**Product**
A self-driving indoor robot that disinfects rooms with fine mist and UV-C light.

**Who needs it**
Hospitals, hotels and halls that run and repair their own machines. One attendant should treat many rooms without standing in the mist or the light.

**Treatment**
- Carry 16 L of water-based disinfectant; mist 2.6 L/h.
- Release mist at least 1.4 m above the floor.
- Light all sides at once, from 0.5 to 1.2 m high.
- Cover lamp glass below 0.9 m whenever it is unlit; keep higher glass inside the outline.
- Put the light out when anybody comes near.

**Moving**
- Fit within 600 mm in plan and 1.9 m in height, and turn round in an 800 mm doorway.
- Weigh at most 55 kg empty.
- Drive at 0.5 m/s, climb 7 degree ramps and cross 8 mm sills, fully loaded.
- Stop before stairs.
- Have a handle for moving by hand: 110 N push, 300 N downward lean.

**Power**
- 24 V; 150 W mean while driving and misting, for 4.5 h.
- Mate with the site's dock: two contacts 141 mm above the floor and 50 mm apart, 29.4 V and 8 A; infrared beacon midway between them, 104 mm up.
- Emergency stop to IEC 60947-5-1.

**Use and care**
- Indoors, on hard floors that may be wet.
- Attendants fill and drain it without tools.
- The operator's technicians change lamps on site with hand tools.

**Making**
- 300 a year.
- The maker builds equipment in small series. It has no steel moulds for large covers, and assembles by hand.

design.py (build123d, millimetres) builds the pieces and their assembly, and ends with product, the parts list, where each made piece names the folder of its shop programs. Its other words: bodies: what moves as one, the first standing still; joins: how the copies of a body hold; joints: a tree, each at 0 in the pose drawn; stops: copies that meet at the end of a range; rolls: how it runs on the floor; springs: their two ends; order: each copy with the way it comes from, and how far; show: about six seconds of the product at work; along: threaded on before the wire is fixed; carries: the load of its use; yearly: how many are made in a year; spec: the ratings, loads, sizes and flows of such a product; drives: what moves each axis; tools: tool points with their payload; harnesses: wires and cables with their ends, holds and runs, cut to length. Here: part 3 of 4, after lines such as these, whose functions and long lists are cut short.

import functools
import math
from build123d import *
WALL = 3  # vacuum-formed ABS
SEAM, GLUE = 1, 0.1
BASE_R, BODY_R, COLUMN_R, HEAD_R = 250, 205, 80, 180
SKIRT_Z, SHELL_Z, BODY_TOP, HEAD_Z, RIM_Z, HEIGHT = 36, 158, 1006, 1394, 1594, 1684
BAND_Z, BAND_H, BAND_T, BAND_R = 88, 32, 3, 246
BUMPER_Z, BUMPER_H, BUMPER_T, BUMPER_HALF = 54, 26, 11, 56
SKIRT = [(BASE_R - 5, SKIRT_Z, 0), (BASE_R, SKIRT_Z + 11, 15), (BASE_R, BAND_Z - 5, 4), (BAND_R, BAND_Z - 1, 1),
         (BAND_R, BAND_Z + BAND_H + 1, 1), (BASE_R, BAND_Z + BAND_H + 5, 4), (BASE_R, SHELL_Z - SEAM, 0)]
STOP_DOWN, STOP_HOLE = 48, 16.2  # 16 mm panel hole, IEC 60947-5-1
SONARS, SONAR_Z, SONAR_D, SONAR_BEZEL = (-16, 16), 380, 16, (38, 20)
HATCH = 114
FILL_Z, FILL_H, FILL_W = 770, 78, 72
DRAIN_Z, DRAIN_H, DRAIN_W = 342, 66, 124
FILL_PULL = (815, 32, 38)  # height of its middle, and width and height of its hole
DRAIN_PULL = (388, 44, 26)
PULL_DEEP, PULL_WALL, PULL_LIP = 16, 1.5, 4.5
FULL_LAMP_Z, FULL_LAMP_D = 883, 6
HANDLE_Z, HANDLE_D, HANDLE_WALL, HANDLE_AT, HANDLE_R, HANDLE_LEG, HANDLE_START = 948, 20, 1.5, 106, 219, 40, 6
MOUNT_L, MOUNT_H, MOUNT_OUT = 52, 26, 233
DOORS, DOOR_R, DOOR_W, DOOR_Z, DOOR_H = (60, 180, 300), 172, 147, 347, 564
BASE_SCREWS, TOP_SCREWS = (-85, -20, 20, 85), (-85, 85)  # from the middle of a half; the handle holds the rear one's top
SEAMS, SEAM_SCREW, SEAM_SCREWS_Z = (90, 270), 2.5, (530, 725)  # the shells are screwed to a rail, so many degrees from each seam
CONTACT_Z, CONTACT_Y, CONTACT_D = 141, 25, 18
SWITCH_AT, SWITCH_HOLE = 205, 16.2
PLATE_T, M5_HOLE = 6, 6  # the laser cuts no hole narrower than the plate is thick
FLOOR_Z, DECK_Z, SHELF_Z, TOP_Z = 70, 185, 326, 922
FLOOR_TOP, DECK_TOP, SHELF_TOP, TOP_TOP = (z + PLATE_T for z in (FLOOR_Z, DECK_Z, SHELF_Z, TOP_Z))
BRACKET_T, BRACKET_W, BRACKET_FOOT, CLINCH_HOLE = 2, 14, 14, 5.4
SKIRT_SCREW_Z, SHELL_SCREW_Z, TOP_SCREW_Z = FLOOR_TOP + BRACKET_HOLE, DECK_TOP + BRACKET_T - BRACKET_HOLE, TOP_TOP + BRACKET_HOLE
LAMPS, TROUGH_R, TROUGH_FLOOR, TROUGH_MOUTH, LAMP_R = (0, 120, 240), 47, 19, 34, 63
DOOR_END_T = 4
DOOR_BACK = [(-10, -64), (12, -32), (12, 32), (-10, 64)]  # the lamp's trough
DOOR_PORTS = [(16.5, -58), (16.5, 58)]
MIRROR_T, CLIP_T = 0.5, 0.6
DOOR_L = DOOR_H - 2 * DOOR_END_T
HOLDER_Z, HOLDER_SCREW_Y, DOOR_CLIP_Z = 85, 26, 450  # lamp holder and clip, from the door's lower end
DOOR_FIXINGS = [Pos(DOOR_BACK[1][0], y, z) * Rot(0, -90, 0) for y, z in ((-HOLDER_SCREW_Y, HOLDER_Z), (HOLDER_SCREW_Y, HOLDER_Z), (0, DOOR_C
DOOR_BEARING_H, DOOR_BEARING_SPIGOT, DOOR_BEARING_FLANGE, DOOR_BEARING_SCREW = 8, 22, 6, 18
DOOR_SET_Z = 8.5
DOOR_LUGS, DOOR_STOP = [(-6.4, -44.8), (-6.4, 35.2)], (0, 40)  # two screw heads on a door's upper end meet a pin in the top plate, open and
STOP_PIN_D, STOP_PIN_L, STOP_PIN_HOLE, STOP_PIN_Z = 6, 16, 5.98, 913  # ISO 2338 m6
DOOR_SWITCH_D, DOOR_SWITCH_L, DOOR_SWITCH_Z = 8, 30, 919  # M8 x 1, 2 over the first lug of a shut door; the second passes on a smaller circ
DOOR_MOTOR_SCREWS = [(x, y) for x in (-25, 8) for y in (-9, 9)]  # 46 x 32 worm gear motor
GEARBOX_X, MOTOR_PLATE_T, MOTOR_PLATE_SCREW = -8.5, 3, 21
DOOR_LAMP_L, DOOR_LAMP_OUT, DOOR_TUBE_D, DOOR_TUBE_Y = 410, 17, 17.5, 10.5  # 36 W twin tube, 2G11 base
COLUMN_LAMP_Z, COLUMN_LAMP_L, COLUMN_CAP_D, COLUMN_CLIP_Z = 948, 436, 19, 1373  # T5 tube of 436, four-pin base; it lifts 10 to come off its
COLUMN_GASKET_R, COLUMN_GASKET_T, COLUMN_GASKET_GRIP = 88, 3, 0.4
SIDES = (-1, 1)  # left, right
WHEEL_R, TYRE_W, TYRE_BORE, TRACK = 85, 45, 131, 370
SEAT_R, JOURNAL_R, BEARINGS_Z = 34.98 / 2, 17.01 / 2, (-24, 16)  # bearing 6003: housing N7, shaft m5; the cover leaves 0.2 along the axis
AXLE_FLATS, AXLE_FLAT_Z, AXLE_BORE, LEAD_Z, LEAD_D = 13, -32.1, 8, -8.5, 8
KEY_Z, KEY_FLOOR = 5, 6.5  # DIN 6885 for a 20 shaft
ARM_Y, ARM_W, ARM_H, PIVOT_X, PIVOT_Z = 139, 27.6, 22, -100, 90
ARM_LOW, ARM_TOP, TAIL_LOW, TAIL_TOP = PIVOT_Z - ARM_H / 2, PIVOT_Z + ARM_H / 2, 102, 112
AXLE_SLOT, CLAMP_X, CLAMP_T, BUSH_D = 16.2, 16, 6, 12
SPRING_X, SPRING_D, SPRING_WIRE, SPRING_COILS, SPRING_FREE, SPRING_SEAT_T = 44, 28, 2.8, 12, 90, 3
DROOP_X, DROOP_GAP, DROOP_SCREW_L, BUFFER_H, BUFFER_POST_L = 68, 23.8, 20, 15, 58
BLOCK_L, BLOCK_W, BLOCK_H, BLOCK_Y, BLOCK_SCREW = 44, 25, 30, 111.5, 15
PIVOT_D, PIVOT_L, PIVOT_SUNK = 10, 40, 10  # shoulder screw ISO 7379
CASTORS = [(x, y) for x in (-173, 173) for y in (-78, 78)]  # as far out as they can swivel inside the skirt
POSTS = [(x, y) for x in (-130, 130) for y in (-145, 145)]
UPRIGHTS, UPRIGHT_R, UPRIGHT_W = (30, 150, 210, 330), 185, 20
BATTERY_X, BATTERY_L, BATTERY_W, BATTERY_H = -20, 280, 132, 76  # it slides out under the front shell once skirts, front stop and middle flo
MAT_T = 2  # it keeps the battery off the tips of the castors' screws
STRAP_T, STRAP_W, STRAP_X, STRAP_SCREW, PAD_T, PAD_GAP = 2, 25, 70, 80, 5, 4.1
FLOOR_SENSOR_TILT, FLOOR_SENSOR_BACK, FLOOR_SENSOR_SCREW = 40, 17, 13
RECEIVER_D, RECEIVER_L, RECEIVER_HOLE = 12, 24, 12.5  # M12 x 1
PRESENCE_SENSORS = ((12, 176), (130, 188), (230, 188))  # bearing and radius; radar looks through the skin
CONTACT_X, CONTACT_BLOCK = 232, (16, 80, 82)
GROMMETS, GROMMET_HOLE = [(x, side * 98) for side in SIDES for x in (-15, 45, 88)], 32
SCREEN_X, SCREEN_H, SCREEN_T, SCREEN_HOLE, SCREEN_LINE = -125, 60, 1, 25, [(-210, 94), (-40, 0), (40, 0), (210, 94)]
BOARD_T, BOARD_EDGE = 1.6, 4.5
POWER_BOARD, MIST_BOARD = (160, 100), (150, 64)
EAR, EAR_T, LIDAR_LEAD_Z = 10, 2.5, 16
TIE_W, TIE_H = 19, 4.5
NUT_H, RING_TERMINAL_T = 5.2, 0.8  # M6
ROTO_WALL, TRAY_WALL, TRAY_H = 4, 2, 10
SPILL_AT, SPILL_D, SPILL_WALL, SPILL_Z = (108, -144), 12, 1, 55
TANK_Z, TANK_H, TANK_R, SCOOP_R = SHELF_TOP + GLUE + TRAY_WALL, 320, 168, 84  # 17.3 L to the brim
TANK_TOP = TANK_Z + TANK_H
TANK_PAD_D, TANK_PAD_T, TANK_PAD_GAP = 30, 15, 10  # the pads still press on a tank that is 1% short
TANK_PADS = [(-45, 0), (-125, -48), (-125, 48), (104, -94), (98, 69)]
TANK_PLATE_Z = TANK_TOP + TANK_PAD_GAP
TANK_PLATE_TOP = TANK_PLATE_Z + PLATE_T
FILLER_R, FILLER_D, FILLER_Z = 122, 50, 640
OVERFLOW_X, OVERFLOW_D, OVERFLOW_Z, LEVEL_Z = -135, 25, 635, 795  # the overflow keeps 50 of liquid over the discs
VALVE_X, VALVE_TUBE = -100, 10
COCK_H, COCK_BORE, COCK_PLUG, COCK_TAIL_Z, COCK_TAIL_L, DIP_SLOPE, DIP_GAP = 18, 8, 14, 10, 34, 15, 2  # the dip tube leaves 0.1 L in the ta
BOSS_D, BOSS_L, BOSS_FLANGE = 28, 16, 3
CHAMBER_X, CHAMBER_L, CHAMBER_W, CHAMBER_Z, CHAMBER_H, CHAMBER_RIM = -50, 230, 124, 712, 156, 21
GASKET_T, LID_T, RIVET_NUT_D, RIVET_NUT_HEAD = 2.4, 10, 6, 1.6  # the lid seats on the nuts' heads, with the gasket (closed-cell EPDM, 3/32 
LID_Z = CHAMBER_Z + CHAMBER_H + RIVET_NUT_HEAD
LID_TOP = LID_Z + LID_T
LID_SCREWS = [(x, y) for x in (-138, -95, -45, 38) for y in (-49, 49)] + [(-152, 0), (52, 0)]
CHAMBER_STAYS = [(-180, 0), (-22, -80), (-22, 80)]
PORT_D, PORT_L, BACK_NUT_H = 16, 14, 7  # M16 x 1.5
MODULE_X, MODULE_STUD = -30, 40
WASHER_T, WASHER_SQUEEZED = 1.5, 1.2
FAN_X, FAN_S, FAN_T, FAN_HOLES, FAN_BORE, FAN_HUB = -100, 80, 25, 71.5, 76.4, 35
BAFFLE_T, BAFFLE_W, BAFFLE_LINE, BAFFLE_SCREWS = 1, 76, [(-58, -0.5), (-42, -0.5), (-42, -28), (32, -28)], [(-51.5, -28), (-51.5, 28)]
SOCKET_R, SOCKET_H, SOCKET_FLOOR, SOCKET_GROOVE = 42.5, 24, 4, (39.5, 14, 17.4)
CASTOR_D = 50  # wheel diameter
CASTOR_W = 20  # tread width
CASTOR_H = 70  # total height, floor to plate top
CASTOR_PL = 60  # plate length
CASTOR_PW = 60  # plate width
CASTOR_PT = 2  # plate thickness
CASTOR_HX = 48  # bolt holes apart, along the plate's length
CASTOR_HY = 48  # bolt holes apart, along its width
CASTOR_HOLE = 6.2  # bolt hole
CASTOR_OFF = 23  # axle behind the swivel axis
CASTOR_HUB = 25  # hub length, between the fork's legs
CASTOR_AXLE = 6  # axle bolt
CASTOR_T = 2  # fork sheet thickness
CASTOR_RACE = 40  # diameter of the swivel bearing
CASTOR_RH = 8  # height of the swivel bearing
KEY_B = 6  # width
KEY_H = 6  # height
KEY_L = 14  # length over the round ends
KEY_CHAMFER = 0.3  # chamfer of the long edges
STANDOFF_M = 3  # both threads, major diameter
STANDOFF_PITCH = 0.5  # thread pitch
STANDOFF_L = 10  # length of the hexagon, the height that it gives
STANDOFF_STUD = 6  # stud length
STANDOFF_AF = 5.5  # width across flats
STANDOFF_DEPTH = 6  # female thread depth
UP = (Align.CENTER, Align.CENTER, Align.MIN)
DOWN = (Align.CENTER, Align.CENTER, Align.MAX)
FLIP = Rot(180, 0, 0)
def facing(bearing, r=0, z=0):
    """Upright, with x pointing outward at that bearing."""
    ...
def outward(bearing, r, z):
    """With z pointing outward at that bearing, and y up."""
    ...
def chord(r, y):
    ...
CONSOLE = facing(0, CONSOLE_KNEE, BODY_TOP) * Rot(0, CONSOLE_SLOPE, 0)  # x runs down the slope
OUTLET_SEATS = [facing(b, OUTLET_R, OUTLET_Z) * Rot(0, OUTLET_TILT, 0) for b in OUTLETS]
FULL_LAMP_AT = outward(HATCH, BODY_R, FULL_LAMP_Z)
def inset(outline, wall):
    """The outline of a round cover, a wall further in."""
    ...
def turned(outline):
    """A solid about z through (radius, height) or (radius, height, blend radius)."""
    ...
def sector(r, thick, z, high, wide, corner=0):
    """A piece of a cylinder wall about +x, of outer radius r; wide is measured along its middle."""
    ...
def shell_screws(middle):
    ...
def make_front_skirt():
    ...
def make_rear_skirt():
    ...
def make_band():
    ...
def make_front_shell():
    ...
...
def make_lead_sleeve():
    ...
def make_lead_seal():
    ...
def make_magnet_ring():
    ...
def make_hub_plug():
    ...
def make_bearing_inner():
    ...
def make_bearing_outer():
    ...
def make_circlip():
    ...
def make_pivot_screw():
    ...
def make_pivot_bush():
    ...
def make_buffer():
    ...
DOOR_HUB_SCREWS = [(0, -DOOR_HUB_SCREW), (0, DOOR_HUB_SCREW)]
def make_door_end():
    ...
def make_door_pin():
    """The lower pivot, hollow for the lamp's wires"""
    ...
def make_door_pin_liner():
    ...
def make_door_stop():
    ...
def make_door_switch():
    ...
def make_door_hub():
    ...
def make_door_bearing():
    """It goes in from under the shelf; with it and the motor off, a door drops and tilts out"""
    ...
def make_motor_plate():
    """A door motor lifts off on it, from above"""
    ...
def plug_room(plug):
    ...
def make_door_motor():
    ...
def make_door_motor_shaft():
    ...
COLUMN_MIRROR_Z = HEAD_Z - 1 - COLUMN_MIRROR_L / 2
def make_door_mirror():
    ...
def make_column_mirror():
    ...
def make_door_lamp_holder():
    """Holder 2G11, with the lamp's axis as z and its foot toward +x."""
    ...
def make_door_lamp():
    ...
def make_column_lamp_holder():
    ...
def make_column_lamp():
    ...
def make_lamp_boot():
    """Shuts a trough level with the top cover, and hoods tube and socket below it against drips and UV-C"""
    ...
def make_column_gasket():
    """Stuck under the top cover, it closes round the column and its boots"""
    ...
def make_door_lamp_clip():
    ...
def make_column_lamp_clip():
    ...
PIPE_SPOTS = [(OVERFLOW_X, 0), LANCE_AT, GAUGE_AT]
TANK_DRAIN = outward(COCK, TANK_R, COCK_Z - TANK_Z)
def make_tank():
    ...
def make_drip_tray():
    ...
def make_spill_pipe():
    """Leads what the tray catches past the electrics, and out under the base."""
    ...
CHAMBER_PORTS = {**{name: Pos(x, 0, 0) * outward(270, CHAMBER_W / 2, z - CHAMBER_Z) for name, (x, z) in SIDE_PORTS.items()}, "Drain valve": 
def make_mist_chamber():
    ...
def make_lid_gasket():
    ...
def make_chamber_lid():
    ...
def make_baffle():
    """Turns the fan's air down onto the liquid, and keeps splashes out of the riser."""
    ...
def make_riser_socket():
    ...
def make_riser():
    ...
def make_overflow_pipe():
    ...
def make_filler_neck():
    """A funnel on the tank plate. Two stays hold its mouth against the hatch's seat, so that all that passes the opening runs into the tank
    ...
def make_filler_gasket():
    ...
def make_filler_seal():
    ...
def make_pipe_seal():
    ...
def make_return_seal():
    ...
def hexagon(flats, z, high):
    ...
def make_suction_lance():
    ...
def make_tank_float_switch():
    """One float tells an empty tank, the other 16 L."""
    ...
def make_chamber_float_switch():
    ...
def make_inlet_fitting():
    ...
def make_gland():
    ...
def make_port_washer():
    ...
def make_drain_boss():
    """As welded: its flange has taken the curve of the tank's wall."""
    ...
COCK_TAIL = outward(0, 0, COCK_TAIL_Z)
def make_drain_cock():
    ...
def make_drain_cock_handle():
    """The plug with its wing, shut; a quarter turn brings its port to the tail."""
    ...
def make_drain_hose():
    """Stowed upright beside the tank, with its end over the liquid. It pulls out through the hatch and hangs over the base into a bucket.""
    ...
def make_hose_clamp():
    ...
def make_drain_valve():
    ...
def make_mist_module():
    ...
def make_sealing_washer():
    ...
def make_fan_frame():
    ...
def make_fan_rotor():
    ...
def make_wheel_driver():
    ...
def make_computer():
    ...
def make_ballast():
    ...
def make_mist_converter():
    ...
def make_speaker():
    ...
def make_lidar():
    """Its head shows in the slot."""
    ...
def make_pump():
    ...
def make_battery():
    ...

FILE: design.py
def make_floor_sensor():
    with BuildPart() as sensor:
        with BuildSketch():
            SlotOverall(2 * FLOOR_SENSOR_SCREW + 8, 8)
        extrude(amount=3)
        Box(18, 13, FLOOR_SENSOR_SOCKET.position.Z, align=UP)
        with Locations((-FLOOR_SENSOR_SCREW, 0), (FLOOR_SENSOR_SCREW, 0)):
            Hole(3.2 / 2)
        with Locations((-2, 0), (2, 0)):
            Hole(1.5, 1)  # lenses
        add(FLOOR_SENSOR_SOCKET * plug_room("JST PH 3"), mode=Mode.SUBTRACT)
    return sensor.part


def make_dock_receiver():
    return bored([(RECEIVER_D / 2, -RECEIVER_L), (RECEIVER_D / 2, 0), (8, 0), (8, 9, 4)], 0)


def make_presence_sensor():
    with BuildPart() as sensor:
        Box(BRACKET_W, 18, BRACKET_T, align=UP)
        Hole(4.5 / 2)
        with BuildSketch(Plane(PRESENCE_SOCKET)):
            RectangleRounded(36, 22, 3)
        extrude(amount=-10)
        add(PRESENCE_SOCKET * plug_room("JST PH 4"), mode=Mode.SUBTRACT)
    return sensor.part


def bare_board(size):
    with BuildSketch() as outline:
        Rectangle(*size)
    return pierced(outline.sketch, BOARD_T, {3.2: board_holes(size)})


def make_power_board():
    return bare_board(POWER_BOARD)


def make_mist_board():
    return bare_board(MIST_BOARD)


def make_grommet(hole, panel):
    r = hole / 2
    return bored([(r + 1.5, -1.5), (r + 1.5, 0), (r, 0), (r, panel), (r + 2.5, panel), (r + 2.5, panel + 2)], hole - 5)


def make_tie_mount():
    with BuildPart() as mount:
        Box(TIE_W, TIE_W, 1.5, align=UP)
        Box(9, 6, TIE_H, align=UP)
        with Locations((0, 0, 1.5)):
            Box(4.5, 6, 1.8, align=UP, mode=Mode.SUBTRACT)
    return mount.part


def make_pad():
    return bored([(10, 0), (10, -PAD_T)], 0)


def make_tank_pad():
    return bored([(TANK_PAD_D / 2, 0), (TANK_PAD_D / 2, -TANK_PAD_T)], 0)


# ---------------------------------------------------------------- bought pieces on the skin
def make_bumper():
    with BuildPart() as bumper:
        add(sector(BASE_R + BUMPER_T, BUMPER_T, BUMPER_Z, BUMPER_H, math.radians(2 * BUMPER_HALF) * (BASE_R + BUMPER_T / 2)))
        fillet(bumper.edges().filter_by(GeomType.CIRCLE).group_by(SortBy.RADIUS)[-1], 7)
    return bumper.part


STRIP_FIN_T, STRIP_FIN_H, STRIP_FOOT = 2.2, 7.5, 5
SKIRT_LIP = inset(SKIRT, WALL)[0][0]
STRIP_FIN_R = SKIRT_LIP + STRIP_FIN_H * (SKIRT[1][0] - SKIRT[0][0]) / (SKIRT[1][1] - SKIRT_Z)


def make_light_strip():
    """Half a ring. Its foot lies under a skirt's edge, and its fin is stuck to the inside."""
    low, top, inner, outer = SKIRT_Z - STRIP_FOOT, SKIRT_Z + STRIP_FIN_H, SKIRT_LIP - STRIP_FIN_T, SKIRT[0][0]
    with BuildPart() as light:
        add(turned([(inner, low, 2), (outer, low, 2), (outer, SKIRT_Z), (SKIRT_LIP, SKIRT_Z), (STRIP_FIN_R, top), (STRIP_FIN_R - STRIP_FIN_T, top), (inner, SKIRT_Z)]))
        split(bisect_by=Plane.YZ.offset(SEAM))
    return light.part


def make_stop_switch():
    with BuildPart() as switch:
        add(bored([(7, -28), (7, -12), (8, -12), (8, 0), (11, 0), (11, 4)], 0))
        Hole(5.1, 8)
    return switch.part


def make_stop_button():
    return bored([(5, -2), (5, 8), (17, 8), (17, 17, 6)], 0)


def make_power_switch():
    return bored([(7, -30), (7, -12), (8, -12), (8, 0), (9.5, 0), (8.5, 2), (6, 2), (6, 3)], 0)


def make_panel_nut():
    return nut(16, 19, 3)


def make_sonar():
    with BuildPart() as sonar:
        with BuildSketch(Plane.XY.offset(2)):
            SlotOverall(*SONAR_BEZEL)
        extrude(amount=-4)
        chamfer(sonar.edges().group_by(Axis.Z)[-1], 0.8)
        with Locations(Pos(0, 0, -BODY_R) * Rot(90, 0, 0)):
            Cylinder(BODY_R + GLUE, 30, mode=Mode.SUBTRACT)
        add(bored([(SONAR_D / 2 - 0.1, -18), (SONAR_D / 2 - 0.1, 1)], 0))
        with Locations((-9, 0, 2), (9, 0, 2)):
            Hole(7, 0.6)  # sender and receiver
    return sonar.part


def make_full_lamp():
    return bored([(FULL_LAMP_D / 2 - 0.1, -14), (FULL_LAMP_D / 2 - 0.1, 0), (4, 0), (4, 2, 1.5)], 0)


def make_depth_camera():
    with BuildPart() as camera:
        Box(62, 19, 9, align=DOWN)
        with Locations((-18, 0), (0, 0), (18, 0)):
            Cylinder(4.5, 1.5, align=UP)
    return camera.part


def flush_pull(z, wide, high):
    """A cup in a hatch; the fingers hook behind the lip along its top."""
    room = Vector(PULL_DEEP - 2 * PULL_WALL, wide - 0.8 - 2 * PULL_WALL, high - 0.8 - 2 * PULL_WALL)
    with BuildPart() as pull:
        with Locations((BODY_R, 0, z)):
            Box(2 * PULL_DEEP, wide - 0.8, high - 0.8)
        with Locations((0, 0, z)):
            Cylinder(BODY_R + 0.5, high, mode=Mode.INTERSECT)
        add(sector(BODY_R + 1, 1, z - high / 2 - 2, high + 4, wide + 4, 2))
        with Locations((BODY_R - PULL_DEEP / 2, 0, z)):
            Box(*room, mode=Mode.SUBTRACT)
        with Locations((BODY_R, 0, z - PULL_LIP / 2)):
            Box(PULL_DEEP, room.Y, room.Z - PULL_LIP, mode=Mode.SUBTRACT)
    return pull.part


def make_hatch_pull():
    return flush_pull(*FILL_PULL)


def make_drain_pull():
    return flush_pull(*DRAIN_PULL)


# ---------------------------------------------------------------- standard parts
HEADS = {"ISO4762": {3: (5.5, 3, 2.5), 4: (7, 4, 3), 5: (8.5, 5, 4), 6: (10, 6, 5)},
         "ISO7380": {3: (5.7, 1.65, 2), 4: (7.6, 2.2, 2.5), 5: (9.5, 2.75, 3), 6: (10.5, 3.3, 4)},
         "TAPPING": {2.9: (5.5, 2.4, 2)}}  # diameter, height, drive


@functools.cache
def make_screw(standard, d, length):
    tip = [(0.3, -length), (d / 2, 0.8 * d - length)] if standard == "TAPPING" else [(0.39 * d, -length), (d / 2, 0.12 * d - length)]
    across, high, drive = HEADS.get(standard, {}).get(d, (d, 0, d / 2))
    r = across / 2
    head = {"ISO4762": [(r, 0), (r, 0.9 * high), (0.9 * r, high)], "ISO4026": []}.get(standard, [(r, 0), (r, 0.2 * high), (0.8 * r, 0.65 * high), (0.45 * r, high)])
    with BuildPart() as screw:
        add(bored([*tip, (d / 2, -0.62 * d), (1.12 * d, 0)] if standard == "ISO10642" else [*tip, (d / 2, 0), *head], 0))
        add(hexagon(drive, high - 0.55 * (high or d), d), mode=Mode.SUBTRACT)
    return screw.part


def nut(d, flats, high):
    with BuildPart() as body:
        add(hexagon(flats, 0, high))
        Hole(d / 2)
    return body.part


def make_clinch_nut():
    return bored([(CLINCH_HOLE / 2, -0.9), (CLINCH_HOLE / 2, 0), (3.95, 0), (3.95, 2)], 4)


def make_rivet_nut():
    """As set in the chamber's rim."""
    r = RIVET_NUT_D / 2
    outside = [(0, -17), (r, -17), (r, -ROTO_WALL - 1.5), (4, -ROTO_WALL - 0.8), (r, -ROTO_WALL - 0.2), (r, 0), (4, 0), (4, RIVET_NUT_HEAD)]
    return turned(outside + [(2.3, RIVET_NUT_HEAD), (2.3, -6), (2, -6), (2, -15.5), (0, -15.5)])


def make_o_ring(bore, cord):
    with BuildPart() as ring:
        Torus((bore + cord) / 2, cord / 2)
    return ring.part


def make_castor_plate():
    with BuildPart() as plate:
        with Locations((0, 0, -CASTOR_PT / 2)):
            Box(CASTOR_PL, CASTOR_PW, CASTOR_PT)
        fillet(plate.edges().filter_by(Axis.Z), 2.5 * CASTOR_PT)
        with GridLocations(CASTOR_HX, CASTOR_HY, 2, 2):
            Hole(CASTOR_HOLE / 2)
        with Locations((0, 0, -CASTOR_PT)):  # upper ball race
            Cone(0.36 * CASTOR_RACE, 0.46 * CASTOR_RACE, 0.45 * CASTOR_RH, rotation=(180, 0, 0), align=(Align.CENTER, Align.CENTER, Align.MIN))
        floor = CASTOR_PT + CASTOR_RH + CASTOR_T
        with Locations((0, 0, -floor / 2 - 0.2)):  # king pin, riveted under the fork
            Cylinder(CASTOR_AXLE / 2 + 1, floor + 0.4 - CASTOR_PT)
        with Locations((0, 0, -floor - 0.2)):
            Cone(0.8 * CASTOR_AXLE + 1, 0.6 * CASTOR_AXLE, 0.3 * CASTOR_AXLE, rotation=(180, 0, 0), align=(Align.CENTER, Align.CENTER, Align.MIN))
        Cylinder(0.8 * CASTOR_AXLE, CASTOR_PT, mode=Mode.SUBTRACT)  # the pin's head lies sunk in the plate
    return plate.part


def make_castor_fork():
    top, axle = -CASTOR_PT - CASTOR_RH, CASTOR_D / 2 - CASTOR_H
    with BuildPart() as fork:
        with BuildSketch(Plane.YZ):  # bent sheet: a crown and two legs
            with Locations((0, top - CASTOR_H)):
                RectangleRounded(CASTOR_HUB + 2 * CASTOR_T, 2 * CASTOR_H, 2.5 * CASTOR_T)
                RectangleRounded(CASTOR_HUB, 2 * CASTOR_H - 2 * CASTOR_T, 1.5 * CASTOR_T, mode=Mode.SUBTRACT)
        extrude(amount=2 * CASTOR_D, both=True)
        with BuildSketch(Plane.XZ):  # outline from the side
            with Locations((-CASTOR_OFF, axle)):
                Circle(1.3 * CASTOR_AXLE)
            with Locations((0, top - CASTOR_RH / 2)):
                Rectangle(CASTOR_RACE, CASTOR_RH)
            make_hull()
        extrude(amount=CASTOR_D, both=True, mode=Mode.INTERSECT)
        with Locations((0, 0, top)):  # lower ball race
            Cone(CASTOR_RACE / 2, 0.46 * CASTOR_RACE, 0.5 * CASTOR_RH, align=(Align.CENTER, Align.CENTER, Align.MIN))
        with Locations((0, 0, top)):
            Cylinder(CASTOR_AXLE / 2 + 1.1, 3 * CASTOR_RH, mode=Mode.SUBTRACT)
        with Locations(Location((-CASTOR_OFF, 0, axle), (90, 0, 0))):
            Cylinder(CASTOR_AXLE / 2, CASTOR_HUB + 2 * CASTOR_T + 1.6 * CASTOR_AXLE)
        for side in (-1, 1):  # bolt head and nut
            with BuildSketch(Plane((-CASTOR_OFF, side * (CASTOR_HUB / 2 + CASTOR_T), axle), (1, 0, 0), (0, side, 0))):
                RegularPolygon(0.8 * CASTOR_AXLE, 6, major_radius=False)
            extrude(amount=0.65 * CASTOR_AXLE)
    return fork.part


def make_castor_wheel():
    with BuildPart() as wheel:
        with Locations(Location((-CASTOR_OFF, 0, CASTOR_D / 2 - CASTOR_H), (90, 0, 0))):
            Cylinder(CASTOR_D / 2, CASTOR_W)
        fillet(wheel.edges().filter_by(GeomType.CIRCLE), 0.16 * CASTOR_W)
        for side in (-1, 1):
            with Locations(Location((-CASTOR_OFF, side * CASTOR_W / 2, CASTOR_D / 2 - CASTOR_H), (90, 0, 0))):
                Cylinder(0.38 * CASTOR_D, 0.06 * CASTOR_W, mode=Mode.SUBTRACT)  # the rim lies in from the tread
                Cylinder(0.33 * CASTOR_D, 0.6 * CASTOR_W, mode=Mode.SUBTRACT)
        with Locations(Location((-CASTOR_OFF, 0, CASTOR_D / 2 - CASTOR_H), (90, 0, 0))):
            Cylinder(0.9 * CASTOR_AXLE + 2, CASTOR_HUB - 0.4)
            Cylinder(CASTOR_AXLE / 2 + 0.1, 2 * CASTOR_HUB, mode=Mode.SUBTRACT)
    return wheel.part


def make_key():
    with BuildPart() as key:
        with BuildSketch():
            SlotOverall(KEY_L, KEY_B)
        extrude(amount=KEY_H)
        chamfer(key.faces().sort_by(Axis.Z)[0].edges() + key.faces().sort_by(Axis.Z)[-1].edges(), KEY_CHAMFER)
    return key.part


def make_standoff():
    up, down = (Align.CENTER, Align.CENTER, Align.MIN), (Align.CENTER, Align.CENTER, Align.MAX)
    with BuildPart() as standoff:
        Cylinder(0.59 * STANDOFF_AF, STANDOFF_L, align=up)
        chamfer(standoff.edges().filter_by(GeomType.CIRCLE), 0.08 * STANDOFF_AF)  # turned ends, which cut the hexagon's corners
        with BuildSketch():
            RegularPolygon(STANDOFF_AF / 2, 6, major_radius=False, rotation=30)
        extrude(amount=STANDOFF_L, mode=Mode.INTERSECT)
        with Locations((0, 0, STANDOFF_L)):
            Cylinder(STANDOFF_M / 2, STANDOFF_DEPTH, align=down, mode=Mode.SUBTRACT)  # female thread, at its major diameter
        Cylinder(STANDOFF_M / 2 - 0.65 * STANDOFF_PITCH, 1.5 * STANDOFF_PITCH, align=down)  # undercut
        with Locations((0, 0, -1.5 * STANDOFF_PITCH)):
            Cylinder(STANDOFF_M / 2, STANDOFF_STUD - 1.5 * STANDOFF_PITCH, align=down)  # stud
        chamfer(standoff.edges().group_by(Axis.Z)[0], 0.6 * STANDOFF_PITCH)
    return standoff.part


# ---------------------------------------------------------------- places of all copies
def on(points, z):
    return [Pos(x, y, z) for x, y in points]


def under(points, z):
    return [Pos(x, y, z) * FLIP for x, y in points]


def within(places, *spots):
    return [place * spot for place in places for spot in spots]


def lift(z):
    return Pos(0, 0, z)


HOME = [Location()]
WHEELS = [Pos(0, side * TRACK / 2, WHEEL_R) * Rot(-90 * side, 0, 0) for side in SIDES]
ARMS = [Pos(0, side * ARM_Y, 0) for side in SIDES]
DOOR_FEET = [facing(b, DOOR_R, DOOR_Z) for b in DOORS]
DOOR_BODIES = within(DOOR_FEET, lift(DOOR_END_T))
DOOR_HEADS = within(DOOR_FEET, lift(DOOR_H))
DOOR_LAMPS = within(DOOR_BODIES, Pos(DOOR_BACK[1][0] - MIRROR_T - DOOR_LAMP_OUT, 0, HOLDER_Z + 11))
MOTOR_PLATES = [facing(b, DOOR_R, TOP_TOP) for b in DOORS]
DOOR_MOTORS = within(MOTOR_PLATES, lift(MOTOR_PLATE_T) * FLIP)
PIVOT_BLOCKS = [Pos(PIVOT_X, side * BLOCK_Y, FLOOR_TOP) * Rot(0, 0, 90 - 90 * side) for side in SIDES]
COVER_BRACKETS = BRACKETS["floor"] + BRACKETS["deck"] + BRACKETS["top"]
PORTS = within([lift(CHAMBER_Z)], *CHAMBER_PORTS.values())
MOUNTS = [facing(HANDLE_AT, 0, HANDLE_Z), facing(-HANDLE_AT, 0, HANDLE_Z) * FLIP]
CONTACT_BLOCK_AT = Pos(CONTACT_SCREWS[0][0], 0, FLOOR_TOP)
CONTACT_BACKS = within([CONTACT_BLOCK_AT], *[seat * lift(-CONTACT_BLOCK[0]) * FLIP for seat in CONTACT_SEATS])
STOP_AT = CONSOLE * Pos(STOP_DOWN, 0, 0)
SWITCH_PLACE = outward(SWITCH_AT, BASE_R, CONTACT_Z)
COCK_AT = lift(TANK_Z) * TANK_DRAIN * lift(BOSS_FLANGE)
CLAMP_Z = WHEEL_R - AXLE_FLATS / 2 - CLAMP_T
MODULE_STUDS = [(MODULE_X + side * MODULE_STUD, 0) for side in SIDES]
SOCKETS = [lift(LID_TOP), lift(HEAD_Z) * FLIP]
STANDOFFS = on(DECK_TAPS[3], DECK_TOP) + on(spots([MIST_BOARD_AT], board_holes(MIST_BOARD)), TOP_TOP)
COLUMN_CLIPS = within([lift(TOP_TOP)], *[p * lift(MIRROR_T) for p in COLUMN_FIXINGS])
# Tie mounts: what each is stuck to, and its place, with x along the wires.
TIES = {
    "speaker": ("Deck-1", Pos(152, -140, DECK_TOP) * ACROSS),
    "lidar": ("Deck-1", Pos(20, 124, DECK_TOP)),
    **{name: ("Deck-1", Pos(x, y, DECK_Z) * FLIP) for name, x, y in (("dock", 170, 0), ("sensors", -40, -76), ("sensor fork", -160, -50), ("rear skirt", 122, 116), ("front skirt", -122, -116),
                                                                        ("rear sensors", 95, -62), ("rear fork", 175, -50))},
    **{name: ("Shelf-1", Pos(x, y, SHELF_Z) * FLIP) for name, x, y in (("camera", 20, 100), ("sonars", -140, -8))},
    **{f"door {n}": ("Shelf-1", facing(b, 112, SHELF_Z) * FLIP) for n, b in enumerate(DOORS, 1)},
    "wet": ("Top plate-1", facing(252, 135, TOP_Z) * FLIP),
    "converter": ("Top plate-1", facing(319, 128, TOP_TOP) * ACROSS),
    "stop": ("Top plate-1", facing(343, 176, TOP_TOP) * ACROSS),
    **{name: ("Top plate-1", facing(b, r, TOP_TOP) * ACROSS) for name, b, r in (("watch right", 332, 160), ("watch rear", 199, 138), ("lamp", 158, 136))},
}

PLACES = {
    **dict.fromkeys(("Front skirt", "Rear skirt", "Front shell", "Rear shell", "Front panel", "Camera hood", "Top cover", "Head bowl", "Head ring", "Head cap"), HOME),
    **dict.fromkeys(("Band", "Bumper", "Light strip"), [facing(0), facing(180)]),
    **dict.fromkeys(("Filler hatch", "Drain hatch", "Filler seat", "Drain seat", "Filler magnet", "Drain magnet", "Hatch pull", "Drain pull",
                     "Filler neck", "Filler gasket"), [facing(HATCH)]),
    **dict.fromkeys(("Axle", "Stator", "Winding", "Encoder board", "Motor lead", "Lead sleeve", "Hub", "Hub cover", "Magnet ring", "Encoder ring", "Tyre", "Hub plug"), WHEELS),
    **dict.fromkeys(("Bearing inner ring", "Bearing outer ring"), within(WHEELS, *map(lift, BEARINGS_Z))),
    **dict.fromkeys(("Castor plate", "Castor fork", "Castor wheel"), within(on(CASTORS, FLOOR_Z), facing(0))),

    **UNIT_PLACES,
    "Key": within(WHEELS, Pos(0, KEY_FLOOR, KEY_Z) * Plane.ZX.location),
    "Lead seal": within(WHEELS, lift(AXLE_INNER[0][1])),
    "Circlip": within(WHEELS, lift(CLIP_GROOVE[1] + 0.05)),
    "Hub seal": within(WHEELS, lift(sum(HUB_GROOVE[1:]) / 2)),
    "Floor plate": [lift(FLOOR_Z)],
    "Deck": [lift(DECK_Z)],
    "Shelf": [lift(SHELF_Z)],
    "Tank plate": [lift(TANK_PLATE_Z)],
    "Top plate": [lift(TOP_Z)],
    "Base post": on(POSTS, FLOOR_TOP),
    "Body post": on(BODY_POST_SPOTS, DECK_TOP),
    "Buffer post": on(BUFFER_SPOTS, DECK_Z - BUFFER_POST_L),
    "Buffer": under(BUFFER_SPOTS, DECK_Z - BUFFER_POST_L),
    "Tank stay": on(TANK_STAY_SPOTS, SHELF_TOP),
    "Chamber stay": on(CHAMBER_STAYS, TANK_PLATE_TOP),
    "Filler stay": on(FILLER_STAY_SPOTS, TANK_PLATE_TOP),
    "Cover stay": on(COVER_STAY_SPOTS, TOP_TOP),
    "Upright": [facing(b, UPRIGHT_R, SHELF_TOP) for b in UPRIGHTS],
    "Seam rail": [facing(b, 0, SHELF_TOP) for b in SEAMS],
    "Cover bracket": COVER_BRACKETS,
    "Clinch nut": within(COVER_BRACKETS, BRACKET_NUT),
    "Pivot block": PIVOT_BLOCKS,
    "Pivot screw": within(PIVOT_BLOCKS, PIVOT_MOUTH * lift(-PIVOT_SUNK)),
    "Swing arm": ARMS,
    "Pivot bush": within(ARMS, *[Pos(PIVOT_X, side * ARM_W / 2, PIVOT_Z) * Rot(-90 * side, 0, 0) for side in SIDES]),
    "Axle cap": within(ARMS, lift(CLAMP_Z)),
    "Droop nut": within(ARMS, Pos(DROOP_X, 0, TAIL_TOP)),
    "Spring seat": on(SPRING_SPOTS, TAIL_TOP) + under(SPRING_SPOTS, DECK_Z),
    "Spring": on(SPRING_SPOTS, TAIL_TOP + SPRING_SEAT_T),
    "Battery mat": [BATTERY_AT],
    "Battery": [BATTERY_AT * lift(MAT_T)],
    "Battery stop": BATTERY_STOPS,
    "Battery strap": [BATTERY_AT * Pos(side * STRAP_X, 0, 0) * ACROSS for side in SIDES],
    "Pad": [BATTERY_AT * Pos(side * STRAP_X, 0, MAT_T + BATTERY_H + PAD_GAP) for side in SIDES] + within(BATTERY_STOPS, outward(180, 0, 15)),
    "Tank pad": on(TANK_PADS, TANK_PLATE_Z),
    "Sensor bracket": SENSOR_BRACKETS,
    "Floor sensor": within(SENSOR_BRACKETS, FLOOR_SENSOR_SEAT),
    "Dock receiver": [CONTACT_BLOCK_AT * RECEIVER_SEAT],
    "Receiver nut": [CONTACT_BLOCK_AT * RECEIVER_SEAT * lift(-CONTACT_BLOCK[0]) * FLIP],
    "Presence sensor": [outward(b, r, TOP_SCREW_Z) for b, r in PRESENCE_SENSORS],
    "Contact block": [CONTACT_BLOCK_AT],
    "Charging contact": within([CONTACT_BLOCK_AT], *CONTACT_SEATS),
    "Contact nut": CONTACT_BACKS,
    "Terminal nut": within(CONTACT_BACKS, lift(NUT_H + RING_TERMINAL_T)),
    "Tie mount": [place for _, place in TIES.values()],
    "Grommet": on(GROMMETS, DECK_Z),
    "Lidar screen": [SCREEN_AT],
    "Screen grommet": [SCREEN_AT * SCREEN_WAY * lift(-SCREEN_T / 2)],
    "Standoff": STANDOFFS,
    "Power board": [POWER_BOARD_AT],
    "Mist board": [MIST_BOARD_AT],
    "Door bearing": [facing(b, DOOR_R, SHELF_Z) for b in DOORS],
    "Door": DOOR_BODIES,
    "Door end": within(DOOR_FEET, lift(0), lift(DOOR_H - DOOR_END_T)),
    "Door pin": within(DOOR_FEET, FLIP),
    "Door hub": DOOR_HEADS,
    "Door pin liner": DOOR_BODIES,
    "Door lug nut": within(DOOR_HEADS, *under(DOOR_LUGS, -DOOR_END_T)),
    "Door stop": on(STOP_PIN_SPOTS, STOP_PIN_Z),
    "Door switch": on(DOOR_SWITCH_SPOTS, DOOR_SWITCH_Z),
    "Door switch nut": on(DOOR_SWITCH_SPOTS, TOP_TOP),
    "Door mirror": within(DOOR_BODIES, outward(0, -DOOR_BACK[1][0], DOOR_L / 2)),
    "Door lamp holder": DOOR_LAMPS,
    "Door lamp": DOOR_LAMPS,
    "Door lamp clip": within(DOOR_BODIES, outward(0, MIRROR_T - DOOR_BACK[1][0], DOOR_CLIP_Z)),
    "Motor plate": MOTOR_PLATES,
    "Door motor": DOOR_MOTORS,
    "Door motor shaft": DOOR_MOTORS,
    "Drip tray": [lift(SHELF_TOP + GLUE)],
    "Spill pipe": on([SPILL_AT], SPILL_Z),
    "Tank": [lift(TANK_Z)],
    "Suction lance": on([LANCE_AT], TANK_TOP),
    "Tank float switch": on([GAUGE_AT], TANK_TOP),
    **dict.fromkeys(("Drain boss", "Drain cock", "Drain cock handle", "Drain hose"), [COCK_AT]),
    "Hose clamp": [COCK_AT * COCK_TAIL * lift(COCK_TAIL_L - 10)],
    "Filler seal": [facing(HATCH, FILLER_R, TANK_TOP)],
    "Pipe seal": on(PIPE_SPOTS, TANK_TOP) + under([(OVERFLOW_X, 0)], CHAMBER_Z),
    "Overflow pipe": [Pos(OVERFLOW_X, 0, OVERFLOW_Z)],
    "Return seal": [Pos(VALVE_X, 0, TANK_TOP)],
    "Mist chamber": [lift(CHAMBER_Z)],
    "Mist module": [Pos(MODULE_X, 0, CHAMBER_Z + ROTO_WALL + WASHER_SQUEEZED)],
    "Sealing washer": on(MODULE_STUDS, CHAMBER_Z + ROTO_WALL) + on(COLUMN_PORTS, HEAD_Z + WALL),
    "Module nut": under(MODULE_STUDS, CHAMBER_Z),
    **{name: [port * lift(WASHER_SQUEEZED)] for name, port in zip(CHAMBER_PORTS, PORTS)},
    "Port washer": PORTS,
    "Back nut": within(PORTS, lift(-ROTO_WALL) * FLIP),
    "Rivet nut": on(LID_SCREWS, CHAMBER_Z + CHAMBER_H),
    "Lid gasket": [lift(CHAMBER_Z + CHAMBER_H)],
    "Chamber lid": [lift(LID_Z)],
    "Baffle": [lift(LID_Z)],
    "Fan frame": [Pos(FAN_X, 0, LID_TOP)],
    "Fan rotor": [Pos(FAN_X, 0, LID_TOP)],
    "Riser socket": SOCKETS,
    "Riser seal": within(SOCKETS, lift(sum(SOCKET_GROOVE[1:]) / 2)),
    "Riser": [lift(LID_TOP + SOCKET_FLOOR)],
    "Column": [lift(TOP_TOP)],
    "Column mirror": [outward(b, TROUGH_R, COLUMN_MIRROR_Z) for b in LAMPS],
    "Column lamp holder": [facing(b, LAMP_R, TOP_TOP) for b in LAMPS],
    "Column lamp": [facing(b, LAMP_R, COLUMN_LAMP_Z) for b in LAMPS],
    "Column lamp clip": COLUMN_CLIPS,
    "Lamp boot": [facing(b, LAMP_R, COLUMN_LAMP_Z) for b in LAMPS],
    "Column gasket": [lift(BODY_TOP - WALL - COLUMN_GASKET_T)],
    "Head seal": [lift(CORD_Z)],
    "Outlet": within(OUTLET_SEATS, lift(GLUE)),
    "Handle": [lift(HANDLE_Z)],
    "Handle mount": MOUNTS,
    "Handle block": HANDLE_BLOCKS,
    "Sonar": [outward(b, BODY_R, SONAR_Z) for b in SONARS],
    "Depth camera": [CAMERA_SEAT],
    "Full lamp": [FULL_LAMP_AT],
    "Stop switch": [STOP_AT],
    "Stop button": [STOP_AT],
    "Power switch": [SWITCH_PLACE],
    "Panel nut": [STOP_AT * lift(-WALL) * FLIP, outward(SWITCH_AT, chord(BASE_R - WALL, 11), CONTACT_Z) * FLIP],
}

# Screws: standard, diameter, length and places.
# Those in metal go in with medium threadlocker, and those through the chamber's lid with silicone; neither is drawn or listed
SCREWS = {
    "Hub screw": ("ISO4762", 4, 12, within(WHEELS, *under(HUB_SCREW_SPOTS, HUB_COVER_BACK[-1][1]))),
    "Axle cap screw": ("ISO4762", 6, 16, within(ARMS, *under([(-CLAMP_X, 0), (CLAMP_X, 0)], CLAMP_Z))),  # tightened in turn to 3 N m: the cap bridges the axle and keeps its gap
    "Droop screw": ("ISO4762", 6, DROOP_SCREW_L, within(ARMS, Pos(DROOP_X, 0, FLOOR_TOP + DROOP_GAP + DROOP_SCREW_L))),
    "Spring seat screw": ("ISO4762", 5, 20, within(PLACES["Spring seat"], lift(SPRING_SEAT[0][1]))),
    "Castor screw": ("ISO7380", 6, 8, under(CASTOR_SCREWS, FLOOR_Z - CASTOR_PT)),
    "Floor screw": ("ISO4762", 6, 16, under(POSTS + BLOCK_SCREWS, FLOOR_Z)),
    "Deck screw": ("ISO4762", 6, 16, on(POSTS + BUFFER_SPOTS, DECK_TOP)),
    "Body post screw": ("ISO4762", 6, 16, under(BODY_POST_SPOTS, DECK_Z)),
    "Sunk screw": ("ISO10642", 6, 16, on(BODY_POST_SPOTS, SHELF_TOP - (SUNK_D - 2.24 * 6) / 2)),
    "Strap screw": ("ISO7380", 5, 8, on(STRAP_SCREWS, FLOOR_TOP + STRAP_T)),
    "Sensor screw": ("ISO4762", 3, 6, within(SENSOR_BRACKETS, *[ear * lift(3) for ear in FLOOR_SENSOR_EARS])),
    "Sensor bracket screw": ("ISO7380", 4, 8, on(SENSOR_BRACKET_SCREWS, FLOOR_TOP + BRACKET_T)),
    "Presence sensor screw": ("ISO7380", 4, 8, within(PLACES["Presence sensor"], lift(BRACKET_T))),
    "Contact block screw": ("ISO4762", 5, 16, under(CONTACT_SCREWS, FLOOR_Z)),
    "Bracket screw": ("ISO7380", 4, 8, [p for level, z in (("floor", FLOOR_TOP), ("deck", DECK_TOP), ("top", TOP_TOP)) for p in on(feet(level), z + BRACKET_T)]),
    "Screen screw": ("ISO7380", 4, 6, within([SCREEN_AT], *[p * lift(-SCREEN_T) * FLIP for p in SCREEN_FIXINGS])),
    "Unit screw": ("ISO7380", 4, 8, on(DECK_UNIT_SCREWS, DECK_TOP + EAR_T) + under(ears("Ballast"), SHELF_Z - EAR_T) + on(ears("Pump"), TANK_PLATE_TOP + EAR_T)
                   + on(ears("Ballast", 1) + ears("Mist converter"), TOP_TOP + EAR_T)),
    "Board screw": ("ISO4762", 3, 6, within(STANDOFFS, lift(STANDOFF_L + BOARD_T))),
    "Shelf screw": ("ISO4762", 5, 16, under(UPRIGHT_SPOTS + TANK_STAY_SPOTS + RAIL_SPOTS, SHELF_Z)),
    "Door bearing screw": ("ISO7380", 4, 12, under(DOOR_BEARING_SCREWS, SHELF_Z - DOOR_BEARING_FLANGE)),
    "Tank plate screw": ("ISO4762", 5, 16, on(TANK_STAY_SPOTS, TANK_PLATE_TOP)),
    "Filler screw": ("ISO7380", 5, 20, under(FILLER_STAY_SPOTS, TANK_PLATE_Z)),
    "Chamber screw": ("ISO7380", 5, 20, under(CHAMBER_STAYS, TANK_PLATE_Z) + on(CHAMBER_STAYS, LID_TOP)),
    "Lid screw": ("ISO7380", 4, 25, on(LID_SCREWS, LID_TOP)),
    "Baffle screw": ("ISO7380", 4, 10, under(BAFFLE_SCREWS, LID_Z - BAFFLE_T)),
    "Fan screw": ("ISO4762", 4, 35, on(FAN_SCREWS, LID_TOP + FAN_T)),
    "Top plate screw": ("ISO4762", 5, 16, under(COLUMN_PORTS + COVER_STAY_SPOTS, TOP_Z) + on(UPRIGHT_SPOTS + RAIL_SPOTS, TOP_TOP)),
    "Door motor screw": ("ISO4762", 3, 8, within(MOTOR_PLATES, *under(DOOR_MOTOR_SCREWS, 0))),
    "Motor plate screw": ("ISO7380", 4, 8, on(MOTOR_PLATE_SCREWS, TOP_TOP + MOTOR_PLATE_T)),
    "Door end screw": ("ISO7380", 4, 16, within(DOOR_FEET, *under(DOOR_PORTS, 0), *on(DOOR_PORTS, DOOR_H))),
    "Door lug": ("ISO4762", 6, 12, within(DOOR_HEADS, *on(DOOR_LUGS, 0))),
    "Door pivot screw": ("ISO4762", 3, 10, within(DOOR_FEET, *on(DOOR_HUB_SCREWS, DOOR_END_T), *under(DOOR_HUB_SCREWS, DOOR_H - DOOR_END_T))),
    "Door set screw": ("ISO4026", 3, 5, within(DOOR_HEADS, outward(180, 7.5, DOOR_SET_Z))),
    "Lamp holder screw": ("ISO7380", 3, 8, within(DOOR_BODIES, *[p * lift(MIRROR_T + 3) for p in DOOR_FIXINGS[:2]]) + on(COLUMN_HOLDER_SCREWS, TOP_TOP + 3)),
    "Lamp clip screw": ("ISO7380", 3, 5, within(PLACES["Door lamp clip"] + COLUMN_CLIPS, lift(CLIP_T))),
    "Skirt screw": ("ISO7380", 4, 8, [outward(m + b, BAND_R, SKIRT_SCREW_Z) for m in (0, 180) for b in BASE_SCREWS]),
    "Shell screw": ("ISO7380", 4, 8, shell_screws(0) + shell_screws(180)),
    "Handle screw": ("ISO4762", 6, 35, within(HANDLE_BLOCKS, *HANDLE_BLOCK_HOLES) + on(HANDLE_FEET, TOP_TOP + HANDLE_BLOCK_H)),
    "Handle set screw": ("ISO4026", 4, 4, within(MOUNTS, Pos(MOUNT_OUT, MOUNT_SET, 0) * Rot(0, 90, 0))),
    "Top cover screw": ("ISO7380", 5, 12, on(COVER_STAY_SPOTS, BODY_TOP)),
    "Head screw": ("ISO7380", 5, 16, on(COLUMN_PORTS, HEAD_Z + WALL + WASHER_SQUEEZED)),
    "Head cap screw": ("TAPPING", 2.9, 9.5, within(CAP_SCREWS, lift(-0.1))),
}
PLACES.update({name: screw[3] for name, screw in SCREWS.items()})


def placed(name, piece):
    return [place * piece for place in PLACES[name]]


def screws(name):
    return placed(name, make_screw(*SCREWS[name][:3]))


if __name__ == "__main__":
    assembly = Compound(children=[
        *placed("Floor plate", make_floor_plate()),  # Floor plate
        *placed("Front skirt", make_front_skirt()),  # Front skirt
        *placed("Rear skirt", make_rear_skirt()),  # Rear skirt
        *placed("Front shell", make_front_shell()),  # Front shell
        *placed("Rear shell", make_rear_shell()),  # Rear shell
        *placed("Front panel", make_front_panel()),  # Front panel
        *placed("Camera hood", make_camera_hood()),  # Camera hood
        *placed("Top cover", make_top_cover()),  # Top cover
        *placed("Head bowl", make_head_bowl()),  # Head bowl
        *placed("Head ring", make_head_ring()),  # Head ring
        *placed("Head cap", make_head_cap()),  # Head cap
        *placed("Band", make_band()),  # Band
        *placed("Bumper", make_bumper()),  # Bumper
        *placed("Light strip", make_light_strip()),  # Light strip
        *placed("Filler hatch", make_filler_hatch()),  # Filler hatch
        *placed("Drain hatch", make_drain_hatch()),  # Drain hatch
        *placed("Filler seat", make_filler_seat()),  # Filler seat
        *placed("Drain seat", make_drain_seat()),  # Drain seat
        *placed("Filler magnet", hatch_frame(BODY_R - HATCH_T, FILL_Z, FILL_H, FILL_W, -2)),  # Filler magnet
        *placed("Drain magnet", hatch_frame(BODY_R - HATCH_T, DRAIN_Z, DRAIN_H, DRAIN_W, -2)),  # Drain magnet
        *placed("Hatch pull", make_hatch_pull()),  # Hatch pull
        *placed("Drain pull", make_drain_pull()),  # Drain pull
        *placed("Full lamp", make_full_lamp()),  # Full lamp
        *placed("Axle", make_axle()),  # Axle
        *placed("Stator", make_stator()),  # Stator
        *placed("Winding", make_winding()),  # Winding
        *placed("Encoder board", make_encoder_board()),  # Encoder board
        *placed("Motor lead", make_motor_lead()),  # Motor lead
        *placed("Hub", make_hub()),  # Hub
        *placed("Hub cover", make_hub_cover()),  # Hub cover
        *placed("Magnet ring", make_magnet_ring()),  # Magnet ring
        *placed("Encoder ring", make_encoder_ring()),  # Encoder ring
        *placed("Tyre", make_tyre()),  # Tyre
        *placed("Hub plug", make_hub_plug()),  # Hub plug
        *placed("Bearing inner ring", make_bearing_inner()),  # Bearing inner ring
        *placed("Bearing outer ring", make_bearing_outer()),  # Bearing outer ring
        *placed("Castor plate", make_castor_plate()),  # Castor plate
        *placed("Castor fork", make_castor_fork()),  # Castor fork
        *placed("Castor wheel", make_castor_wheel()),  # Castor wheel
        *placed("Wheel driver", make_wheel_driver()),  # Wheel driver
        *placed("Computer", make_computer()),  # Computer
        *placed("Speaker", make_speaker()),  # Speaker
        *placed("Lidar", make_lidar()),  # Lidar
        *placed("Ballast", make_ballast()),  # Ballast
        *placed("Mist converter", make_mist_converter()),  # Mist converter
        *placed("Pump", make_pump()),  # Pump
        *placed("Key", make_key()),  # Key
        *placed("Lead sleeve", make_lead_sleeve()),  # Lead sleeve
        *placed("Lead seal", make_lead_seal()),  # Lead seal
        *placed("Circlip", make_circlip()),  # Circlip
        *placed("Hub seal", make_o_ring(113.5, 1.5)),  # Hub seal
        *placed("Deck", make_deck()),  # Deck
        *placed("Shelf", make_shelf()),  # Shelf
        *placed("Tank plate", make_tank_plate()),  # Tank plate
        *placed("Top plate", make_top_plate()),  # Top plate
        *placed("Base post", make_base_post()),  # Base post
        *placed("Body post", make_body_post()),  # Body post
        *placed("Buffer post", make_buffer_post()),  # Buffer post
        *placed("Buffer", make_buffer()),  # Buffer
        *placed("Tank stay", make_tank_stay()),  # Tank stay
        *placed("Chamber stay", make_chamber_stay()),  # Chamber stay
        *placed("Filler stay", make_filler_stay()),  # Filler stay
        *placed("Cover stay", make_cover_stay()),  # Cover stay
        *placed("Upright", make_upright()),  # Upright
        *placed("Seam rail", make_seam_rail()),  # Seam rail
        *placed("Cover bracket", make_cover_bracket()),  # Cover bracket
        *placed("Clinch nut", make_clinch_nut()),  # Clinch nut
        *placed("Pivot block", make_pivot_block()),  # Pivot block
        *placed("Pivot screw", make_pivot_screw()),  # Pivot screw
        *placed("Swing arm", make_swing_arm()),  # Swing arm
        *placed("Pivot bush", make_pivot_bush()),  # Pivot bush
        *placed("Axle cap", make_axle_cap()),  # Axle cap
        *placed("Droop nut", nut(6, 10, NUT_H)),  # Droop nut
        *placed("Spring seat", make_spring_seat()),  # Spring seat
        *placed("Spring", make_spring()),  # Spring
        *placed("Battery", make_battery()),  # Battery
        *placed("Battery mat", make_battery_mat()),  # Battery mat
        *placed("Battery stop", make_battery_stop()),  # Battery stop
        *placed("Battery strap", make_battery_strap()),  # Battery strap
        *placed("Pad", make_pad()),  # Pad
        *placed("Tank pad", make_tank_pad()),  # Tank pad
        *placed("Floor sensor", make_floor_sensor()),  # Floor sensor
        *placed("Sensor bracket", make_sensor_bracket()),  # Sensor bracket
        *placed("Dock receiver", make_dock_receiver()),  # Dock receiver
        *placed("Receiver nut", nut(RECEIVER_D, 17, 4)),  # Receiver nut
        *placed("Presence sensor", make_presence_sensor()),  # Presence sensor
        *placed("Contact block", make_contact_block()),  # Contact block
        *placed("Charging contact", make_charging_contact()),  # Charging contact
        *placed("Contact nut", nut(6, 10, NUT_H)),  # Contact nut
        *placed("Terminal nut", nut(6, 10, NUT_H)),  # Terminal nut
        *placed("Tie mount", make_tie_mount()),  # Tie mount
        *placed("Grommet", make_grommet(GROMMET_HOLE, PLATE_T)),  # Grommet
        *placed("Lidar screen", make_lidar_screen()),  # Lidar screen
        *placed("Screen grommet", make_grommet(SCREEN_HOLE, SCREEN_T)),  # Screen grommet
        *placed("Standoff", make_standoff()),  # Standoff
        *placed("Power board", make_power_board()),  # Power board
        *placed("Mist board", make_mist_board()),  # Mist board
        *placed("Door bearing", make_door_bearing()),  # Door bearing
        *placed("Door", make_door()),  # Door
        *placed("Door end", make_door_end()),  # Door end
        *placed("Door pin", make_door_pin()),  # Door pin
        *placed("Door hub", make_door_hub()),  # Door hub
        *placed("Door pin liner", make_door_pin_liner()),  # Door pin liner
        *placed("Door lug nut", nut(6, 10, NUT_H)),  # Door lug nut
        *placed("Door stop", make_door_stop()),  # Door stop
        *placed("Door switch", make_door_switch()),  # Door switch
        *placed("Door switch nut", nut(DOOR_SWITCH_D, 13, 4)),  # Door switch nut
        *placed("Door mirror", make_door_mirror()),  # Door mirror
        *placed("Door lamp holder", make_door_lamp_holder()),  # Door lamp holder
        *placed("Door lamp", make_door_lamp()),  # Door lamp
        *placed("Door lamp clip", make_door_lamp_clip()),  # Door lamp clip
        *placed("Motor plate", make_motor_plate()),  # Motor plate
        *placed("Door motor", make_door_motor()),  # Door motor
        *placed("Door motor shaft", make_door_motor_shaft()),  # Door motor shaft
        *placed("Drip tray", make_drip_tray()),  # Drip tray
        *placed("Spill pipe", make_spill_pipe()),  # Spill pipe
        *placed("Tank", make_tank()),  # Tank
        *placed("Suction lance", make_suction_lance()),  # Suction lance
        *placed("Tank float switch", make_tank_float_switch()),  # Tank float switch
        *placed("Drain boss", make_drain_boss()),  # Drain boss
        *placed("Drain cock", make_drain_cock()),  # Drain cock
        *placed("Drain cock handle", make_drain_cock_handle()),  # Drain cock handle
        *placed("Drain hose", make_drain_hose()),  # Drain hose
        *placed("Hose clamp", make_hose_clamp()),  # Hose clamp
        *placed("Filler seal", make_filler_seal()),  # Filler seal
        *placed("Filler neck", make_filler_neck()),  # Filler neck
        *placed("Filler gasket", make_filler_gasket()),  # Filler gasket
        *placed("Pipe seal", make_pipe_seal()),  # Pipe seal
        *placed("Overflow pipe", make_overflow_pipe()),  # Overflow pipe
        *placed("Return seal", make_return_seal()),  # Return seal
        *placed("Mist chamber", make_mist_chamber()),  # Mist chamber
        *placed("Mist module", make_mist_module()),  # Mist module
        *placed("Sealing washer", make_sealing_washer()),  # Sealing washer
        *placed("Module nut", nut(5, 8, 4.7)),  # Module nut
        *placed("Gland", make_gland()),  # Gland
        *placed("Inlet fitting", make_inlet_fitting()),  # Inlet fitting
        *placed("Chamber float switch", make_chamber_float_switch()),  # Chamber float switch
        *placed("Drain valve", make_drain_valve()),  # Drain valve
        *placed("Port washer", make_port_washer()),  # Port washer
        *placed("Back nut", nut(PORT_D, 22, BACK_NUT_H)),  # Back nut
        *placed("Rivet nut", make_rivet_nut()),  # Rivet nut
        *placed("Lid gasket", make_lid_gasket()),  # Lid gasket
        *placed("Chamber lid", make_chamber_lid()),  # Chamber lid
        *placed("Baffle", make_baffle()),  # Baffle
        *placed("Fan frame", make_fan_frame()),  # Fan frame
        *placed("Fan rotor", make_fan_rotor()),  # Fan rotor
        *placed("Riser socket", make_riser_socket()),  # Riser socket
        *placed("Riser seal", make_o_ring(74.5, 2.5)),  # Riser seal
        *placed("Riser", make_riser()),  # Riser
        *placed("Column", make_column()),  # Column
        *placed("Column mirror", make_column_mirror()),  # Column mirror
        *placed("Column lamp holder", make_column_lamp_holder()),  # Column lamp holder
        *placed("Column lamp", make_column_lamp()),  # Column lamp
        *placed("Column lamp clip", make_column_lamp_clip()),  # Column lamp clip
        *placed("Lamp boot", make_lamp_boot()),  # Lamp boot

        *placed("Column gasket", make_column_gasket()),  # Column gasket
        *placed("Head seal", make_o_ring(2 * RING_R - RING_T - CORD_D, CORD_D)),  # Head seal
        *placed("Outlet", make_outlet()),  # Outlet
        *placed("Handle", make_handle()),  # Handle
        *placed("Handle mount", make_handle_mount()),  # Handle mount
        *placed("Handle block", make_handle_block()),  # Handle block
        *placed("Sonar", make_sonar()),  # Sonar
        *placed("Depth camera", make_depth_camera()),  # Depth camera
        *placed("Stop switch", make_stop_switch()),  # Stop switch
        *placed("Stop button", make_stop_button()),  # Stop button
        *placed("Power switch", make_power_switch()),  # Power switch
        *placed("Panel nut", make_panel_nut()),  # Panel nut
        *screws("Hub screw"),  # Hub screw
        *screws("Axle cap screw"),  # Axle cap screw
        *screws("Droop screw"),  # Droop screw
        *screws("Spring seat screw"),  # Spring seat screw
        *screws("Castor screw"),  # Castor screw
        *screws("Floor screw"),  # Floor screw
        *screws("Deck screw"),  # Deck screw
        *screws("Body post screw"),  # Body post screw
        *screws("Sunk screw"),  # Sunk screw
        *screws("Strap screw"),  # Strap screw
        *screws("Sensor screw"),  # Sensor screw
        *screws("Sensor bracket screw"),  # Sensor bracket screw
        *screws("Presence sensor screw"),  # Presence sensor screw
        *screws("Contact block screw"),  # Contact block screw
        *screws("Bracket screw"),  # Bracket screw
        *screws("Screen screw"),  # Screen screw
        *screws("Unit screw"),  # Unit screw
        *screws("Board screw"),  # Board screw
        *screws("Shelf screw"),  # Shelf screw
        *screws("Door bearing screw"),  # Door bearing screw
        *screws("Tank plate screw"),  # Tank plate screw
        *screws("Filler screw"),  # Filler screw
        *screws("Chamber screw"),  # Chamber screw
        *screws("Lid screw"),  # Lid screw
        *screws("Baffle screw"),  # Baffle screw
        *screws("Fan screw"),  # Fan screw
        *screws("Top plate screw"),  # Top plate screw
        *screws("Door motor screw"),  # Door motor screw
        *screws("Motor plate screw"),  # Motor plate screw
        *screws("Door end screw"),  # Door end screw
        *screws("Door lug"),  # Door lug
        *screws("Door pivot screw"),  # Door pivot screw
        *screws("Door set screw"),  # Door set screw
        *screws("Lamp holder screw"),  # Lamp holder screw
        *screws("Lamp clip screw"),  # Lamp clip screw
        *screws("Skirt screw"),  # Skirt screw
        *screws("Shell screw"),  # Shell screw
        *screws("Handle screw"),  # Handle screw
        *screws("Handle set screw"),  # Handle set screw
        *screws("Top cover screw"),  # Top cover screw
        *screws("Head screw"),  # Head screw
        *screws("Head cap screw"),  # Head cap screw
    ])


# ---------------------------------------------------------------- pieces
WHITE, GREY, BLACK = "#f2f3f3 paint", "#7f8b96 paint", "black paint"
MADE = {
    ("ABS", WHITE): ("Front skirt", "Rear skirt", "Front shell", "Rear shell", "Top cover", "Filler hatch", "Drain hatch", "Head bowl", "Head cap"),
    ("ABS", GREY): ("Front panel",),
    ("ABS", "white plastic"): ("Head ring", "Drip tray"),
    ("PA12", GREY): ("Camera hood",),
    ("silicone", "white rubber"): ("Lamp boot",),
    ("rubber EPDM", "white rubber"): ("Column gasket",),
    ("HDPE", "#e4e6dc plastic"): ("Tank", "Mist chamber", "Filler neck"),
    ("PVC", "white plastic"): ("Outlet",),
    ("PVC", "grey plastic"): ("Chamber lid", "Riser socket", "Riser", "Overflow pipe", "Spill pipe"),
    ("acetal (POM)", "black plastic"): ("Contact block", "Spring seat", "Door bearing"),
    ("rubber EPDM", "black rubber"): ("Band", "Battery mat"),
    ("foam", "black rubber"): ("Lid gasket",),
    ("aluminium 5052-H32", BLACK): ("Floor plate", "Deck"),
    ("mild steel S235", "zinc steel"): ("Axle cap",),
    ("steel DC01", "zinc steel"): ("Cover bracket", "Sensor bracket", "Battery stop", "Battery strap"),
    ("steel DC01", BLACK): ("Lidar screen",),
    ("steel C45", "blackened steel"): ("Axle",),
    ("spring steel", "blackened steel"): ("Spring",),
    ("stainless steel 304", "polished stainless steel"): ("Handle",),
    ("stainless steel 316", "stainless steel"): ("Baffle",),
    ("stainless steel 430", "stainless steel"): ("Filler seat", "Drain seat"),
    ("brass C360", "nickel"): ("Charging contact",),
    ("aluminium 5052-H32", "aluminium"): ("Shelf", "Tank plate", "Top plate", "Motor plate"),
    ("aluminium 5052-H32", WHITE): ("Door end",),
    ("aluminium 1050-H14", "polished aluminium"): ("Door mirror", "Column mirror"),
    ("aluminium 6063-T6", WHITE): ("Column", "Door"),
    ("aluminium 6063-T6", "aluminium"): ("Upright", "Seam rail"),
    ("aluminium 6061-T6", "aluminium"): ("Base post", "Body post", "Buffer post", "Tank stay", "Chamber stay", "Filler stay", "Cover stay", "Pivot block", "Swing arm",
                                         "Hub", "Hub cover", "Door pin", "Door hub", "Handle mount", "Handle block"),
    ("FR4", "green"): ("Power board", "Mist board"),
}
STATOR = "hub motor stator 24 V 150 W, 27 slots, wound, with Hall sensors and 1024-line encoder head"
MOTOR_LEAD = "motor lead, cord of 3 x AWG18 and 7 x AWG26 PTFE wires in a glass-silicone sleeve"
CASTOR = "swivel castor, top plate 60 x 60, 50 x 20 rubber, 40 kg"
DOOR_MOTOR = "worm gear motor 24 V 10 rpm, 1 N m, with Hall encoder"
FAN = "waterproof axial fan 80 mm with brushless motor, 24 V 2.4 W"
STOP = "emergency stop button 16 mm, low head, twist release, 1 NC with 2.8 tabs"
DRAIN_COCK = "angle drain cock G1/2 with thread seal, dip tube and 10 mm hose tail, quarter turn, PP"
# What it is sold as, material, finish and grams.
BOUGHT = {
    "Stator": (STATOR, "electrical steel", "steel", 620),
    "Winding": (STATOR, "copper", "copper", 330),
    "Encoder board": (STATOR, "FR4", "green plastic", 10),
    "Magnet ring": ("hub motor rotor ring, 30 magnets", "steel", "nickel", 410),
    "Encoder ring": ("multipole magnetic encoder ring 56 x 44", "ferrite", "dark grey plastic", 8),
    "Motor lead": (MOTOR_LEAD, "rubber", "black rubber", 4),
    "Lead sleeve": (MOTOR_LEAD, "silicone", "white rubber", 0.7),
    "Lead seal": ("cable seal for an 8 mm bore and a 5.5 mm cable", "rubber NBR", "black rubber", 0.5),
    "Tyre": ("solid non-marking tyre 170 x 45, for a split 136 x 40 rim with flanges", "rubber", "dark grey rubber", 430),
    "Hub plug": ("sealing cap 30 mm", "rubber NBR", "black rubber", 4),
    "Key": ("parallel key DIN6885 A 6 x 6 x 14, steel C45", "steel", "steel", 4),
    "Circlip": ("shaft circlip DIN 471 20 x 1.2, groove 19 x 1.3", "spring steel", "blackened steel", 2),
    "Pivot screw": ("shoulder screw 10 x 40, M8, ISO 7379, 12.9", "alloy steel 12.9", "blackened steel", 39),
    "Pivot bush": ("flanged plain bush 10 x 12 x 10, flange 18, plastic", "PA6", "dark grey plastic", 1),
    "Buffer": ("rubber buffer 20 x 15, one M6 stud", "rubber", "black rubber", 12),
    "Castor plate": (CASTOR, "zinc steel", "zinc steel", 86),
